# Large vented cell culture flask

## Who needs it and why
Laboratories that grow adherent cells need a sterile, single-use flask that breathes in the incubator while it is shut. They open it often, look at the cells through a microscope from below, and throw it away.

## Volume
- 2,000,000 a year

## Use targets
- Flat growth surface of at least 200 cm², under 60 mL of medium
- Gas passes with the closure fully tight, through at least 20 mm² of openings; bacteria and liquid do not
- A gas-tight closure for the same mouth comes with each flask
- Lying flat, the medium rests at least 10 mm below the entry to the mouth; it pours out without a trapped pool
- The mouth passes an 18 mm pipette and a 20 mm cell scraper, and the scraper reaches the whole growth surface
- Stands open on its end for filling, readable to at least 600 mL in 50 mL steps
- Closure comes off within 3 turns and bears 1.1 N m of hand torque
- Cells lie within 3.5 mm of the microscope stage
- The viewing face stays clear of the surface below, with either closure
- Room to write a label by hand

## Limits
- A shelf space 530 mm deep, 460 mm wide and 265 mm high takes 30 flasks: stacks of five, three across, two deep
- Stacked flasks slip no more than 1 mm, and their closures do not touch
- At most 160 g empty, with the vented closure
- 7 kPa inside when shut gas-tight and warmed
- 4 to 60 °C; electron-beam sterilised; wiped outside with 70% ethanol

## Maker
A plastics moulder with clean-room assembly. Its mould slides draw only square to the mould's opening, and it has no textured moulds.

---

## What the shelf and the stack allow

Two flasks in 530 mm leave 265 mm each; three in 460 mm leave 153 mm each. Hands need room between stacks, so I take a body 209 mm long and 137 mm wide, and 238 mm overall with the closure. The bottom flask carries four others. At 140 g plus 60 mL each, that is 4 × 2 N = 8 N.

The pressure case comes from the gas-tight closure. Air shut in at 20 °C and warmed to 37 °C gains 101 × 17/293 = 5.9 kPa. Water vapour adds to that, and bulging walls take some of it back. The brief's 7 kPa is therefore a real working load.

## A tray with a lid, seamed high

A one-piece blown bottle needs no seam, but its wall thins where it stretches into the corners, and the floor has to be a flat, even window. I choose two injection mouldings in clear medical polystyrene: a deep tray and a flat lid.

The seam could lie at the floor or at the top. At the floor, the medium would stand on the weld and weld melt would border the growth surface. At the top, the seam is 40 mm above the cells. The tray also stays open for plasma treatment of its floor, which lets cells attach.

A plain rectangular plan would leave corners beside the mouth that hold liquid during pouring. The side walls therefore turn in 149 mm from the rear and narrow the front to 57 mm. The flat floor inside is about 143 × 127 mm plus a 40 mm tapering part, 222 cm² in all.

## How thick the windows are

Floor, walls and lid are 1.6 mm. The plates total about 745 cm², so they weigh 745 × 0.16 × 1.05 = 125 g. Neck, flange, ribs and cap add about 15 g. At 2 mm the total would be about 171 g, over the limit. At 1.2 mm the plates would bend 2.4 times as easily.

The floor stands on a 1.5 mm foot, which puts the cells 3.1 mm above the stage.

## A neck that drains back

A level neck would hold splashes beside the closure. A steep one brings stacked caps together: at a 45 mm stack pitch and 30 degrees, the cap axes are 45 × cos 30° = 39 mm apart, only 1 mm more than a 38 mm cap. At 12 degrees they are 44 mm apart, which leaves 6 mm. A 40 mm pitch at 12 degrees would leave about 1 mm, so the body stays 46 mm high and nests by 1 mm.

The bore is 28.8 mm. Its floor falls about 6 mm from the rim to a 41 degree ramp, with no sill between them. The entry is 14.3 mm above the growth surface.

The neck is higher than the tray's front can take whole, so a sloping brow cuts its top down to the seam and the lid passes over it. A lintel about 2 mm deep carries the weld across the opening. This leaves 22.7 mm clear, square to the neck's axis.

## Sealing without a liner

A soft liner would be one more piece in contact with the sample. Instead, a thin lip inside the polypropylene cap enters a cone of 4 degrees a side in the rigid neck. The lip is 0.3 mm tight on the diameter, a hoop strain of 0.3/29 = 1%. The neck's rim then lands on a seat in the cap and stops it.

The thread is 34 × 3 mm, single start, engaged over 7.6 mm: 2.5 turns. With friction of 0.25, 1.1 N m pulls about 1100/(0.5 + 4.1 + 3.9) = 130 N. The rim's 89 mm² then bears 1.5 MPa.

## Breathing through a shut cap

Ten 1.8 mm holes give 10 × 2.54 = 25 mm². They open into a chamber 0.5 mm deep and 20 mm across, over a bought hydrophobic membrane disc, 24 × 0.2 mm with 0.22 micron pores. The disc sits in a pocket inside the sealing lip, where the neck cannot rub it. A low ring in the chamber catches the disc when pressure pushes it outward.

The gas-tight cap is the same shape with a closed end and no ring.

## Nesting and standing up

The foot drops inside a 1 mm rim on the lid below, with 0.41 mm of play each side. Two ribs on the lid stop the front feet after 0.46 mm. Notches in the foot let air under the flask.

For filling, the flask stands on its rear wall. The flange and the draft below it would make it lean about 3 degrees. Two wedge ribs on that wall cut this to about 0.6 degrees. Fourteen ticks on each side wall read 50 to 700 mL.

## Moulds for a slanted neck

The tray's mould parts on the seam and steps down to the neck's middle, so the two halves form the outside thread. The bore lies 12 degrees off square to the opening, and our slides cannot draw at that slant. A loose steel core forms the rim, cone and bore, leaves the mould with the tray and is then drawn out along the neck. Handling that core on every shot is the price of a one-piece neck at two million a year.

The lid needs only a two-plate mould. The caps come off an unscrewing core, so everything inside them but the thread is round; pins in the cavity form the vent holes. Without texture, the writing patches on the shoulders are raised 0.15 mm and stay clear.

## Welding and assembly

A tongue under the lid locates it in the tray. A bead 1.3 mm wide and 0.6 mm high melts ultrasonically into a step 2.1 mm wide and 0.2 mm deep. Both have a section of 0.42 mm², so the melt fills the step right to the wet side. The lid stops on a 0.5 mm outer land.

The order is:

1. Plasma-treat the tray.
2. Weld on the lid, with a mandrel in the bore backing the lintel, and leak-test through the neck.
3. Heat-seal the membrane into the vented cap.
4. Screw that cap on to a set torque.
5. Add the gas-tight cap, bag and irradiate.

## Check against the brief

- **Growth surface:** met, 222 cm².
- **Vent:** openings met, 25 mm². The barrier and its heat seal are to be tested.
- **Gas-tight closure:** supplied; its tightness is to be tested.
- **Medium below the mouth:** met. 60 mL is 2.7 mm deep, so it rests 11.6 mm below the entry.
- **Pouring:** no sill in the path; what stays behind is to be tested.
- **Pipette and scraper:** both pass, with 22.7 mm clear. Full scraper reach is missed. Only the blade is 20 mm wide, so the handle sets the reach. The mouth's top edge lies 34.7 mm above the entry and 24.2 mm out from it, which leaves a handle along the 41 degree ramp 34.7 × cos 41° − 24.2 × sin 41° = 10 mm on the middle line. The shoulder corners take only about 6 mm, and by estimate a straight handle that thin still leaves the floor's front corners unscraped. The floor's front must become narrower until the blade reaches all of it, within the 22 cm² to spare.
- **Standing and reading:** met, 700 mL in 50 mL steps.
- **Closure:** 2.5 turns, met. Torque of 1.1 N m gives low stresses; stripping is to be tested.
- **Height of cells above the stage:** met under the vented cap, 3.1 mm. Missed if the gas-tight cap holds 7 kPa: the flask then stands on its bulged floor, with the outermost cells up to 4.9 mm above the stage. What must change hangs on the question in the next point.
- **Viewing face clear:** met by 1.5 mm under the vented cap, missed with the gas-tight cap. At 7 kPa the floor bulges an estimated 3.3 mm, more than the foot's height. That cap must be loosened in the incubator or tightened warm. Ribs would reduce the bulge but spoil the window. Within 3.5 mm for floor and foot, a 2.5 mm floor does best, but it would bulge 3.3 × (1.6/2.5)³ = 0.9 mm over a 1 mm foot, too close for an estimate, and its extra 21 g would use up the 20 g to spare. Question to the buyer: may this cap be shut only once the flask is warm, or may the cells lie over 1.6 + 3.3 = 4.9 mm above the stage?
- **Writing:** room is there, met with two patches up to 49 mm wide and 34 mm high; clear patches show ink less well than frosted ones.
- **Shelf:** met. Two flasks take 477 mm, three take 411 mm, and five stack to 4 × 45 + 56 = 236 mm.
- **Stack:** under the vented cap, caps clear by over 5 mm, met. Slip is 0.82 mm sideways and 0.87 mm lengthwise as drawn, but isn't yet shown to stay within 1 mm: the 0.13 mm left is only 0.07% of the 186 mm between the lid's stops. The shrinkage tolerances of tray and lid have to be worked in, and the play reduced if they need more. Missed if the gas-tight cap holds 7 kPa, as the bulged floor then lifts the foot out of the 1 mm rim. Unless that cap is shut only warm, the lid's rim needs a ledge that carries the flask above clear of both bulges, at least 2 × 3.3 − 1.5 = 5.1 mm high. Its height has to be worked out within the (265 − 236)/4 = 7 mm a flask that the shelf leaves, and it adds weight.
- **Mass:** met, about 140 g.
- **7 kPa:** to be tested. An estimated edge moment of 4.5 N mm per mm gives 6 × 4.5/2.1² = 6 MPa in the weld.
- **Temperature, electron beam and ethanol:** to be tested, above all on the weld and the cap's lip.

The model that follows has no ledge on the lid yet, and doesn't yet have the narrower floor front, which holds up its release. So does the buyer's answer on the gas-tight cap, which decides whether the lid gets its ledge and may change the foot.

design.py (build123d, millimetres) builds the pieces and their assembly, and ends with product, the parts list, where each made piece names the folder of its shop programs. Its other words: bodies: what moves as one, the first standing still; joins: how the copies of a body hold; joints: a tree, each at 0 in the pose drawn; holds_by: the pair that keeps a setting, or hand, or load; stops: copies that meet at the end of a range; order: each copy with the way it comes from, and how far; show: about six seconds of the product at work; comes_out: pulls right out; beside: lies by the product; carries: the load of its use; yearly: how many are made in a year; spec: the ratings, loads, sizes and flows of such a product; lead: screwed in along its way; fills: oil, gas, sand, potting or vacuum in a vessel, not drawn.

FILE: design.py
from functools import cache
from math import radians, tan

from build123d import *


# Plan at the weld flange: rear edge on x = 0, neck toward -x
LENGTH, WIDTH, HEIGHT = 209, 137, 46
SIDE_LENGTH, FRONT_WIDTH = 149, 57
REAR_R, SHOULDER_R, FRONT_R = 10, 14, 8
WALL = 1.6
DRAFT, RIB_DRAFT = 1.5, 5
COVE_R = 1.2
FLANGE, FLANGE_H = 1, 1.5

# Lid
RIM_H, RIM_W, RIM_R = 1, 2, 0.4
LID_RIB_X, LID_RIB_Y, RIB_LENGTH, RIB_W = -189, 20, 22, 1.2
LID_DIMPLE_X = -194
TONGUE_W, TONGUE_H, TONGUE_PLAY = 1, 1, 0.25
LAND_W, STEP_DEPTH = 0.5, 0.2  # the lid stops on the flange's outer land, and the melt fills the step inside it
BEAD_W, BEAD_H, BEAD_FLANK = 1.3, 0.6, 45  # energy director as moulded
SEAM_Z = HEIGHT - RIM_H - WALL

# Underside
FOOT_H, FOOT_INSET = 1.5, 2.3
FOOT_SPANS = [(-185, -161), (-131, -91), (-61, 0)]
REAR_NOTCH_Y, REAR_NOTCH_W = 33.5, 23
FRONT_FOOT_X = -187.4
RAMP_X, RAMP_ANGLE = -189, 41
RAMP_FOOT_Y, RAMP_TOP_Y, FACET_ANGLE = 38, 5, 39
FLOOR_MARK_R, FLOOR_MARK_DEPTH = 8, 0.2
STAND_RIB_X, STAND_RIB_Y, STAND_RIB_Z, STAND_RIB_DRAFT = -0.1, 32.5, 4.5, 0.5

# Graduations, read with the flask on its rear wall, and writing patches
TICK_ML, TICK_COUNT = 50, 14
TICK_TOP, TICK_LONG, TICK_SHORT, TICK_W, TICK_DRAFT = 31, 13, 8, 0.5, 0.5
PATCH_W, PATCH_Z, PATCH_R, PATCH_RISE, PATCH_AT = 49, 7.5, 8, 0.15, 33.5

# Neck, measured along its axis from the cap's open end
NECK_TILT, NECK_X, NECK_Z = 12, -215.2, 34.1
NECK_D, BORE_D, BORE_DRAFT, NECK_LENGTH, ROOT_LENGTH = 32, 28.8, 0.5, 18, 16
SEAT_DEPTH, SEAT_ANGLE, MOUTH_LEAD = 5.5, 4, 0.6  # tapered sealing face and its lead-in
THREAD_D, PITCH, THREAD_FROM, THREAD_TO = 34, 3, 8.7, 16.3  # one start, to no standard
COLLAR_X, COLLAR_DRAFT, BROW_X, BROW_ANGLE, ROOT_R = -209.2, 3, -210, 60, 0.9
NECK_WALL = (NECK_D - BORE_D) / 2

# Caps
CAP_D, CAP_H, CAP_EDGE_R, CAP_DRAFT = 38, 20, 1.2, 0.6
SKIRT_D, BAND_H = 37.2, 2
GRIP_COUNT, GRIP_R, GRIP_TOP = 72, 0.6, 18.3
RECESS_D, RECESS_FLOOR_D, RECESS_DEPTH = 28.5, 25.5, 1.2
DIMPLE_D, DIMPLE_DEPTH, PIP_D = 4, 0.3, 1.5
VENT_COUNT, VENT_D, VENT_CIRCLE = 10, 1.8, 16.5
INDEX_W, INDEX_H, DOT_D, DOT_AT, CAP_GATE_D = 2, 3.5, 1.8, 16.2, 0.8
THREAD_SPARE = 1  # the cap's thread runs on past the neck's, so that the rim seats first
CAP_WALL, CAP_PLAY, CAP_LEAD = 1.5, 0.3, 0.5
PLUG_TIGHT, PLUG_LENGTH, PLUG_LEAD, PLUG_BORE = 0.3, 5, 0.6, 27.8  # a thin lip, drawn unbent and tight on the diameter
CHAMBER_D, CHAMBER_DEPTH = 20, 0.5
MEMBRANE_D, MEMBRANE_T = 24, 0.2
POCKET_PLAY, POCKET_DEPTH, POCKET_WALL = 0.3, 0.6, 0.7  # centres the membrane
SUPPORT_D, SUPPORT_W, SUPPORT_H = 10, 0.8, 0.3  # ring behind the membrane; gas passes over it
RECESS_Z = CAP_H - RECESS_DEPTH
CEILING_Z = RECESS_Z - CAP_WALL
MEMBRANE_Z = CEILING_Z - CHAMBER_DEPTH
VENT_CAP_TURN, PLUG_CAP_AT, PLUG_CAP_TURN = 25, (-266, -10, 0), 150

NECK = Plane((NECK_X, 0, NECK_Z)).rotated((0, NECK_TILT - 90, 0))
NECK_AXIS = Axis(NECK.origin, NECK.z_dir)
NECK_SECTION = Plane(NECK.origin, x_dir=NECK.x_dir, z_dir=(0, -1, 0))
THROAT = NECK.offset(NECK_LENGTH - SEAT_DEPTH)
COLLAR = Plane((COLLAR_X, 0, SEAM_Z)).rotated((0, COLLAR_DRAFT - 90, 0))
BROW = Plane((BROW_X, 0, SEAM_Z)).rotated((0, BROW_ANGLE - 180, 0))
LEAN = tan(radians(DRAFT))
SEAT_SLOPE = tan(radians(SEAT_ANGLE))
MOUTH_R = BORE_D / 2 + SEAT_DEPTH * SEAT_SLOPE
ON_BASE = (Align.CENTER, Align.CENTER, Align.MIN)


def prism(inset, z, height, taper):
    """The flask's plan, set in from the flange's edge at z; it narrows by the taper as it leaves z."""
    half = [(0, WIDTH / 2), (-SIDE_LENGTH, WIDTH / 2), (-LENGTH, FRONT_WIDTH / 2)]
    with BuildPart() as solid:
        with BuildSketch(Plane.XY.offset(z)) as plan:
            Polygon(*half, *[(x, -y) for x, y in reversed(half)], align=None)
            for (x, _), radius in zip(half, (REAR_R, SHOULDER_R, FRONT_R)):
                fillet(plan.vertices().filter_by_position(Axis.X, x - 0.1, x + 0.1), radius)
            if inset:
                offset(amount=-inset)
        extrude(amount=height)
        draft(solid.faces().filter_by(Axis.Z, reverse=True), Plane((0, 0, z), z_dir=(0, 0, height)), taper)
    return solid.part


def ridge(inset, width, z, height, taper=RIB_DRAFT):
    """A drafted rib that follows the plan; a negative height hangs down."""
    with BuildPart() as rib:
        add(prism(inset, z, height, taper))
        add(prism(inset + width, z, height, -taper), mode=Mode.SUBTRACT)
    return rib.part


def weld_step():
    """The room for the weld, from the flange's outer land right to the wet side."""
    return prism(LAND_W, SEAM_Z, -STEP_DEPTH, RIB_DRAFT)


@cache
def tray(depth):
    """The solid tray, this far inside its outer skin, with the ramp and two facets that lead to the neck."""
    foot = Vector(RAMP_X, RAMP_FOOT_Y, FOOT_H)
    run = LENGTH - FLANGE + RAMP_X
    up_ramp = Vector(-run, RAMP_TOP_Y - RAMP_FOOT_Y, run * tan(radians(RAMP_ANGLE)))
    ramp = Plane(foot, z_dir=Vector(0, 1, 0).cross(up_ramp))
    n = Vector(0, 1, 0).rotate(Axis.X, FACET_ANGLE).cross(up_ramp)
    facets = [Plane((foot.X, side * foot.Y, foot.Z), z_dir=(n.X, side * n.Y, n.Z)) for side in (1, -1)]
    edge_r = WALL + COVE_R
    with BuildPart() as solid:
        add(prism(FLANGE + edge_r - (HEIGHT - SEAM_Z) * LEAN, HEIGHT, FOOT_H + edge_r - HEIGHT, DRAFT))
        for plane in (ramp, *facets):
            split(bisect_by=plane.offset(edge_r))
        offset(amount=edge_r - depth)
        split(bisect_by=Plane.XY.offset(SEAM_Z), keep=Keep.BOTTOM)
    return solid.part


def neck_outside():
    """The solid neck, straight from root to rim. A brow takes its top down to the seam, so that the lid passes over it."""
    r, flank = NECK_D / 2, (THREAD_D - NECK_D) / 2
    with BuildPart() as collar:  # fills the undercut between the neck and the flange
        with BuildSketch(NECK):
            Polygon((0, r), (0, -r), (r, -r - r * LEAN), (r, r + r * LEAN), align=None)
        extrude(amount=-ROOT_LENGTH)
        split(bisect_by=COLLAR, keep=Keep.BOTTOM)
    with BuildPart() as lid_room:
        with Locations(BROW.origin):
            Box(2 * NECK_D, 2 * NECK_D, NECK_D, align=ON_BASE)
        split(bisect_by=BROW, keep=Keep.BOTTOM)
    with BuildPart() as neck:
        with BuildSketch(NECK_SECTION):
            Polygon((0, -ROOT_LENGTH), (r, -ROOT_LENGTH), (r, THREAD_FROM - flank), (THREAD_D / 2, THREAD_FROM),
                    (THREAD_D / 2, THREAD_TO), (r, THREAD_TO + flank), (r, NECK_LENGTH), (0, NECK_LENGTH), align=None)
        revolve(axis=NECK_AXIS)
        add(collar.part)
        add(lid_room.part, mode=Mode.SUBTRACT)
    return neck.part


@cache
def neck_bore():
    """The mouth and the bore, which falls straight to the ramp. A lintel under the brow carries the weld across it."""
    throat = NECK_LENGTH - SEAT_DEPTH
    end_r = BORE_D / 2 - (throat + ROOT_LENGTH) * tan(radians(BORE_DRAFT))
    with BuildPart() as lintel:
        with Locations(Plane(BROW.origin).rotated((0, NECK_TILT + DRAFT, 0)).offset(-NECK_WALL)):
            Box(NECK_D, NECK_D, NECK_D, align=ON_BASE)
        split(bisect_by=BROW.offset(NECK_WALL), keep=Keep.BOTTOM)
    with BuildPart() as bore:
        with BuildSketch(NECK_SECTION):
            Polygon((0, -ROOT_LENGTH), (end_r, -ROOT_LENGTH), (BORE_D / 2, throat),
                    (MOUTH_R - MOUTH_LEAD * SEAT_SLOPE, NECK_LENGTH - MOUTH_LEAD),
                    (MOUTH_R + MOUTH_LEAD / 2, NECK_LENGTH), (0, NECK_LENGTH), align=None)
        revolve(axis=NECK_AXIS)
        add(lintel.part, mode=Mode.SUBTRACT)
    return bore.part


def foot_ribs():
    """The notched foot, which nests in the rim of the flask below and lets air pass."""
    top = FOOT_H + WALL + COVE_R
    with BuildPart() as feet:
        add(ridge(FOOT_INSET, RIB_W, top, -top, DRAFT))
        with BuildSketch():
            for x0, x1 in FOOT_SPANS:
                with Locations(((x0 + x1) / 2, 0)):
                    Rectangle(x1 - x0, WIDTH)
        extrude(amount=2 * top, taper=-RIB_DRAFT, mode=Mode.INTERSECT)
        with BuildSketch(), Locations((0, REAR_NOTCH_Y), (0, -REAR_NOTCH_Y)):
            Rectangle(REAR_R, REAR_NOTCH_W)
        extrude(amount=2 * top, taper=RIB_DRAFT, mode=Mode.SUBTRACT)
        with BuildSketch(Plane.XY.offset(FOOT_H + WALL / 2)), Locations((FRONT_FOOT_X, LID_RIB_Y), (FRONT_FOOT_X, -LID_RIB_Y)):
            SlotOverall(RIB_LENGTH, RIB_W, rotation=90)
        extrude(amount=-FOOT_H - WALL / 2, taper=DRAFT)
    return feet.part


def graduations():
    """A tick for each 50 mL above the rear wall. Its floor has less draft than the wall, so it runs out with no undercut."""
    depth = SEAM_Z - FOOT_H - WALL
    inset = FLANGE + WALL + depth / 2 * LEAN
    step = TICK_ML * 1000 / ((WIDTH - 2 * inset) * depth)
    with BuildPart() as ticks:
        for k in range(TICK_COUNT):
            length = TICK_LONG if k % 2 else TICK_SHORT
            y = WIDTH / 2 - FLANGE - (SEAM_Z - TICK_TOP + length) * LEAN + length * tan(radians(TICK_DRAFT))
            with Locations(Location((-inset - (k + 1) * step, y, TICK_TOP), (-TICK_DRAFT, 0, 0))):
                Box(TICK_W, WALL, TICK_TOP, align=(Align.CENTER, Align.MIN, Align.MAX))
    return ticks.part


def writing_patch():
    """The writing field on a shoulder."""
    corner = Vector(-SIDE_LENGTH, WIDTH / 2, PATCH_Z)
    along = (Vector(-LENGTH, FRONT_WIDTH / 2, PATCH_Z) - corner).normalized()
    with BuildPart() as patch:
        with BuildSketch(Plane(corner + along * PATCH_AT, x_dir=along, z_dir=along.cross(Vector(0, 0, 1)))) as shield:
            Trapezoid(PATCH_W, SEAM_Z - FLANGE_H - PATCH_Z, 90 - 2 * DRAFT, rotation=180, align=(Align.CENTER, Align.MAX))
            fillet(shield.vertices().group_by(Axis.Y)[0], PATCH_R)
        extrude(amount=-2 * WALL)
        add(tray(-PATCH_RISE), mode=Mode.INTERSECT)
    return patch.part


def dimple(d, pip_d):
    """A shallow hollow under z = 0, round a pip that ends flush."""
    with BuildPart() as hollow, Locations((0, 0, -DIMPLE_DEPTH)):
        Cone(d / 2 - DIMPLE_DEPTH / 2, d / 2, DIMPLE_DEPTH, align=ON_BASE)
        Cylinder(pip_d / 2, DIMPLE_DEPTH, align=ON_BASE, mode=Mode.SUBTRACT)
    return hollow.part


@cache
def make_body():
    patch, ticks = writing_patch(), graduations()
    with BuildPart() as body:
        add(tray(0))
        add(neck_outside())
        fillet(body.edges(Select.NEW).filter_by_position(Axis.Z, 0, SEAM_Z - FLANGE_H), ROOT_R)
        # Weld flange, chamfered back to the wall
        add(prism(0, SEAM_Z, -FLANGE_H, DRAFT))
        add(prism(FLANGE_H * LEAN, SEAM_Z - FLANGE_H, -FLANGE_H, 45))
        add(foot_ribs())
        add([patch, patch.mirror(Plane.XZ)])
        # Two ribs make up the rear wall's draft, so that the flask stands upright
        with BuildSketch(Plane.XY.offset(SEAM_Z - FLANGE_H)), Locations((STAND_RIB_X, STAND_RIB_Y), (STAND_RIB_X, -STAND_RIB_Y)):
            SlotOverall(3 * WALL, WALL, align=(Align.MAX, Align.CENTER))
        extrude(amount=STAND_RIB_Z - SEAM_Z + FLANGE_H, taper=STAND_RIB_DRAFT)
        add(tray(WALL), mode=Mode.SUBTRACT)
        add(neck_bore(), mode=Mode.SUBTRACT)
        add([ticks, ticks.mirror(Plane.XZ)], mode=Mode.SUBTRACT)
        add(weld_step(), mode=Mode.SUBTRACT)
        # Round mark at the foot of the ramp
        with Locations((RAMP_X, 0, FOOT_H)):
            Cone(FLOOR_MARK_R, FLOOR_MARK_R - FLOOR_MARK_DEPTH, FLOOR_MARK_DEPTH, align=ON_BASE, mode=Mode.SUBTRACT)
    return body.part


@cache
def make_lid():
    """Its origin lies on the seam."""
    with BuildPart() as lid:
        add(prism(0, 0, WALL + RIM_H, DRAFT))
        add(prism(RIM_W, WALL, RIM_H, -RIB_DRAFT), mode=Mode.SUBTRACT)
        # Two ribs stop the front feet of the flask above
        with BuildSketch(Plane.XY.offset(WALL)), Locations((LID_RIB_X, LID_RIB_Y), (LID_RIB_X, -LID_RIB_Y)):
            SlotOverall(RIB_LENGTH, RIB_W, rotation=90)
        extrude(amount=RIM_H, taper=RIB_DRAFT)
        fillet(lid.edges().group_by(Axis.Z)[-1], RIM_R)
        add(ridge(FLANGE + WALL + TONGUE_PLAY, TONGUE_W, 0, -TONGUE_H))
        # The bead is drawn as moulded, 0.4 into the step's floor; welding melts it down to fill the step
        add(ridge((LAND_W + FLANGE + WALL - BEAD_W) / 2, BEAD_W, 0, -BEAD_H, BEAD_FLANK))
        add(Pos(LID_DIMPLE_X, 0, WALL) * dimple(DIMPLE_D, PIP_D), mode=Mode.SUBTRACT)
    return lid.part


@cache
def make_plug_cap():
    """Stands on its open end."""
    lean = tan(radians(CAP_DRAFT))
    bore, spigot = THREAD_D / 2, NECK_D / 2 + CAP_PLAY
    seal_z = NECK_LENGTH - PLUG_LENGTH + PLUG_LEAD
    seal = MOUTH_R - (NECK_LENGTH - seal_z) * SEAT_SLOPE + PLUG_TIGHT / 2
    pocket, pocket_z = (MEMBRANE_D + POCKET_PLAY) / 2, MEMBRANE_Z - POCKET_DEPTH
    with BuildPart() as grip:
        with Locations(Location((SKIRT_D / 2 - GRIP_R / 2.5, 0, BAND_H / 2), (0, -CAP_DRAFT, 0))):
            Cone(GRIP_R, GRIP_R - 0.05, GRIP_TOP - BAND_H / 2, align=ON_BASE, rotation=(0, 0, 180))
        fillet(grip.edges().sort_by(Axis.Z)[-1], GRIP_R / 2)
    with BuildPart() as cap:
        with BuildSketch(Plane.XZ) as section:
            Polygon((bore + CAP_PLAY + CAP_LEAD, 0), (CAP_D / 2, 0), (CAP_D / 2 - BAND_H * lean, BAND_H), (SKIRT_D / 2, BAND_H),
                    (SKIRT_D / 2 - (CAP_H - BAND_H) * lean, CAP_H), (RECESS_D / 2, CAP_H),
                    (RECESS_FLOOR_D / 2, RECESS_Z), (0, RECESS_Z), (0, CEILING_Z),
                    # Gas chamber, and the membrane's pocket with its sealing land
                    (CHAMBER_D / 2 - 0.1, CEILING_Z), (CHAMBER_D / 2, MEMBRANE_Z), (pocket, MEMBRANE_Z), (pocket + 0.1, pocket_z),
                    (pocket + POCKET_WALL - 0.1, pocket_z), (pocket + POCKET_WALL, CEILING_Z), (PLUG_BORE / 2, CEILING_Z),
                    # Bevelled sealing lip, free to bend from its root, and the seat that stops the neck's rim
                    (PLUG_BORE / 2 + 0.05, seal_z - PLUG_LEAD), (seal - PLUG_LEAD / 3, seal_z - PLUG_LEAD), (seal, seal_z),
                    (seal + 0.05, NECK_LENGTH), (spigot, NECK_LENGTH),
                    # Thread, and the plain skirt that clears the neck's root
                    (bore, THREAD_TO + THREAD_SPARE), (bore, THREAD_FROM), (bore + CAP_PLAY, THREAD_FROM - CAP_PLAY),
                    (bore + 1.5 * CAP_PLAY, CAP_LEAD), align=None)
            fillet(section.vertices().filter_by(lambda v: v.X > 0 and v.Y > RECESS_Z - 0.1), CAP_EDGE_R)
        revolve(axis=Axis.Z)
        with PolarLocations(0, GRIP_COUNT):
            add(grip.part)
        # Index marks: a block on the band, and a dot in the rim; the gate lies in the dot, where it is cut flush
        with BuildSketch(), Locations((CAP_D / 2 - 0.3, 0)):
            Rectangle(INDEX_W / 2, INDEX_W)
        extrude(amount=INDEX_H, taper=CAP_DRAFT)
        add(Pos(DOT_AT, 0, CAP_H) * dimple(DOT_D, CAP_GATE_D), mode=Mode.SUBTRACT)
        # Centre dimple
        add(Pos(0, 0, RECESS_Z) * dimple(DIMPLE_D, PIP_D), mode=Mode.SUBTRACT)
    return cap.part


@cache
def make_vent_cap():
    with BuildPart() as cap:
        add(make_plug_cap())
        with BuildSketch(Plane.XY.offset(CEILING_Z)), PolarLocations(VENT_CIRCLE / 2, VENT_COUNT, 180 / VENT_COUNT):
            Circle(VENT_D / 2)
        extrude(amount=CAP_WALL, taper=-DRAFT, mode=Mode.SUBTRACT)
        # The ring carries the membrane against pressure from inside; being round, it lets the core unscrew
        with BuildSketch(Plane.XY.offset(CEILING_Z)):
            Circle((SUPPORT_D + SUPPORT_W) / 2)
            Circle((SUPPORT_D - SUPPORT_W) / 2, mode=Mode.SUBTRACT)
        extrude(amount=-SUPPORT_H, taper=RIB_DRAFT)
    return cap.part


def make_membrane():
    with BuildPart() as disc:
        Cylinder(MEMBRANE_D / 2, MEMBRANE_T, align=ON_BASE)
    return disc.part


if __name__ == "__main__":
    assembly = Compound(children=[
        Location() * make_body(),  # Body-1
        Location((0, 0, SEAM_Z)) * make_lid(),  # Lid-1
        NECK.location * Rot(Z=VENT_CAP_TURN) * make_vent_cap(),  # Vent cap-1
        NECK.offset(MEMBRANE_Z - MEMBRANE_T).location * make_membrane(),  # Membrane-1
        Location(PLUG_CAP_AT, PLUG_CAP_TURN) * make_plug_cap(),  # Plug cap-1
    ])

OUTWARD = list(NECK.z_dir)
RELEASE = round(360 * (THREAD_TO - THREAD_FROM) / PITCH)  # degrees from tight until the thread lets go
UNSEAL = round(360 * PLUG_TIGHT / 2 / SEAT_SLOPE / PITCH)  # degrees from tight until the lip lets go
OPEN = 360 * (NECK_LENGTH + PITCH) / PITCH  # clear of the neck; past RELEASE a hand lifts it without turning
TEAL = "#3cc6dc plastic"
THREAD = {"d": THREAD_D, "pitch": PITCH}
NECK_THREAD = {"male": True, **THREAD, "from": list(NECK.offset(THREAD_FROM).origin), "to": list(NECK.offset(THREAD_TO).origin)}
CAP_THREAD = {"male": False, **THREAD, "from": [0, 0, THREAD_FROM], "to": [0, 0, THREAD_TO + THREAD_SPARE]}
VENT_MOUTH = NECK.location * Rot(Z=VENT_CAP_TURN + 180 / VENT_COUNT) * Pos(VENT_CIRCLE / 2, 0, RECESS_Z - CAP_WALL / 2)
BY_CAP = {"joint": "cap", "grip": "Vent cap-1", "at": list(NECK.from_local_coords((0, -CAP_D / 2, CAP_H / 2))),
          "hold": "Body-1", "by": [["Vent cap-1", "Body-1"]], "source": "worked"}
BY_SIDES = {"grip": "Body-1", "at": [-LENGTH / 2, FLANGE - WIDTH / 2, HEIGHT / 2], "by": ["weight"], "source": "worked"}

product = {
    "name": "Vented cell culture flask",
    "yearly": 2000000,
    "pieces": {
        "Body": {"folder": "body", "material": "PS medical", "finish": "clear", "threads": [NECK_THREAD]},
        "Lid": {"folder": "lid", "material": "PS medical", "finish": "clear"},
        "Vent cap": {"folder": "vent_cap", "material": "PP medical", "finish": TEAL, "threads": [CAP_THREAD]},
        "Plug cap": {"folder": "plug_cap", "material": "PP medical", "finish": TEAL, "threads": [CAP_THREAD]},
        "Membrane": {"bought": f"hydrophobic filter membrane disc {MEMBRANE_D} x {MEMBRANE_T}, 0.22 micron",
                     "material": "PP medical", "finish": "white plastic", "grams": 0.03},
    },
    "bodies": {"flask": ["Body-1", "Lid-1"], "cap": ["Vent cap-1", "Membrane-1"]},
    "joins": [["Lid-1", "Body-1", "weld"],  # ultrasonic; the nest backs the flange, and a mandrel in the bore backs the lintel
              ["Membrane-1", "Vent cap-1", "weld"]],  # heat seal round the disc's edge
    "joints": [{"name": "cap", "type": "screw", "on": "flask", "moves": "cap", "at": list(NECK.origin), "axis": OUTWARD,
                "pitch": PITCH, "range": [0, OPEN], "comes_out": True, "holds_by": ["Vent cap-1", "Body-1"]}],  # lip and rim rub
    "stops": [{"joint": "cap", "at": 0, "between": ["Vent cap-1", "Body-1"]}],
    "beside": ["Plug cap-1"],
    "carries": [{"on": ["Lid-1"], "newtons": 8}],  # four filled flasks stacked on it
    "fills": [{"in": "Body-1", "of": "water", "litres": 0.06}],  # culture medium
    "order": [
        {"put": ["Body-1"]},
        {"put": ["Lid-1"], "from": [0, 0, 1], "travel": 20},
        {"group": "vented cap", "steps": [{"put": ["Vent cap-1"]}, {"put": ["Membrane-1"], "from": list(-NECK.z_dir), "travel": 25}]},
        {"put": ["@vented cap"], "from": OUTWARD, "travel": 25, "lead": PITCH, "at": list(NECK.origin)},
        {"put": ["Plug cap-1"], "from": [0, 0, 1], "travel": 25},
    ],
    "show": [{"move": {"cap": OPEN}, "seconds": 3}, {"move": {"cap": 0}, "seconds": 3}],
    "spec": {
        "mates": [],  # the neck takes only its own caps
        "wetted": ["Body-1", "Lid-1", "Vent cap-1", "Membrane-1", "Plug cap-1"],
        "meets": ["water", "ethanol"], "range_c": [4, 60], "bar": 0.07,
        "size": [None, WIDTH, None],
        "flows": [{"of": "air", "bar": 0.07, "in": [-LENGTH / 2, 0, HEIGHT / 2], "out": list(VENT_MOUTH.position)}],
        "loads": [{"in": "Body-1", "bar": 0.07}, {"joint": "cap", "newton_metres": 1.1},
                  {"on": "Vent cap-1", "newtons": 50, "way": [0, 1, 0], "at": BY_CAP["at"]},
                  {"on": "Body-1", "newtons": 20, "way": [0, 1, 0], "at": BY_SIDES["at"]}],
        "acts": [
            {"act": "lift from the stack", "mate": "flask below", **BY_SIDES, "curve": [[0, 0], [1, 2], [50, 2]]},
            {"act": "tilt onto the rear wall", "mate": "bench", **BY_SIDES,
             "curve": [[0, -8], [5, -40], [20, -46], [45, -37], [70, -20], [90, -3]]},  # N mm; the medium runs ahead
            {"act": "screw cap open", **BY_CAP, "from": 0, "to": RELEASE, "curve": [[0, 600], [10, 300], [UNSEAL, 10], [RELEASE, 5]]},
            {"act": "park the cap", "mate": "bench", "grip": "Vent cap-1", "at": BY_CAP["at"], "hold": "Body-1",
             "by": ["the cap's weight"], "curve": [[0, 0.05], [25, 0.05]], "source": "worked"},
            {"act": "pipette in and out", "mate": "serological pipette, rod 18", "at": list(THROAT.origin), "hold": "Body-1",
             "by": ["the pipette's weight"], "curve": [[0, 0.4], [220, 0.4]], "source": "worked"},
            {"act": "screw cap close", **BY_CAP, "from": RELEASE, "to": 0, "curve": [[RELEASE, 5], [UNSEAL, 10], [10, 300], [0, 1000]]},
            {"act": "stack", "mate": "flask below", **BY_SIDES, "curve": [[0, 2], [49, 2], [50, 0]]},
            {"act": "pour out", "mate": "waste beaker", **BY_SIDES, "curve": [[0, 14], [5, -20], [10, -21], [20, -3], [40, 4], [55, 2]]},  # N mm
        ],
    },
}
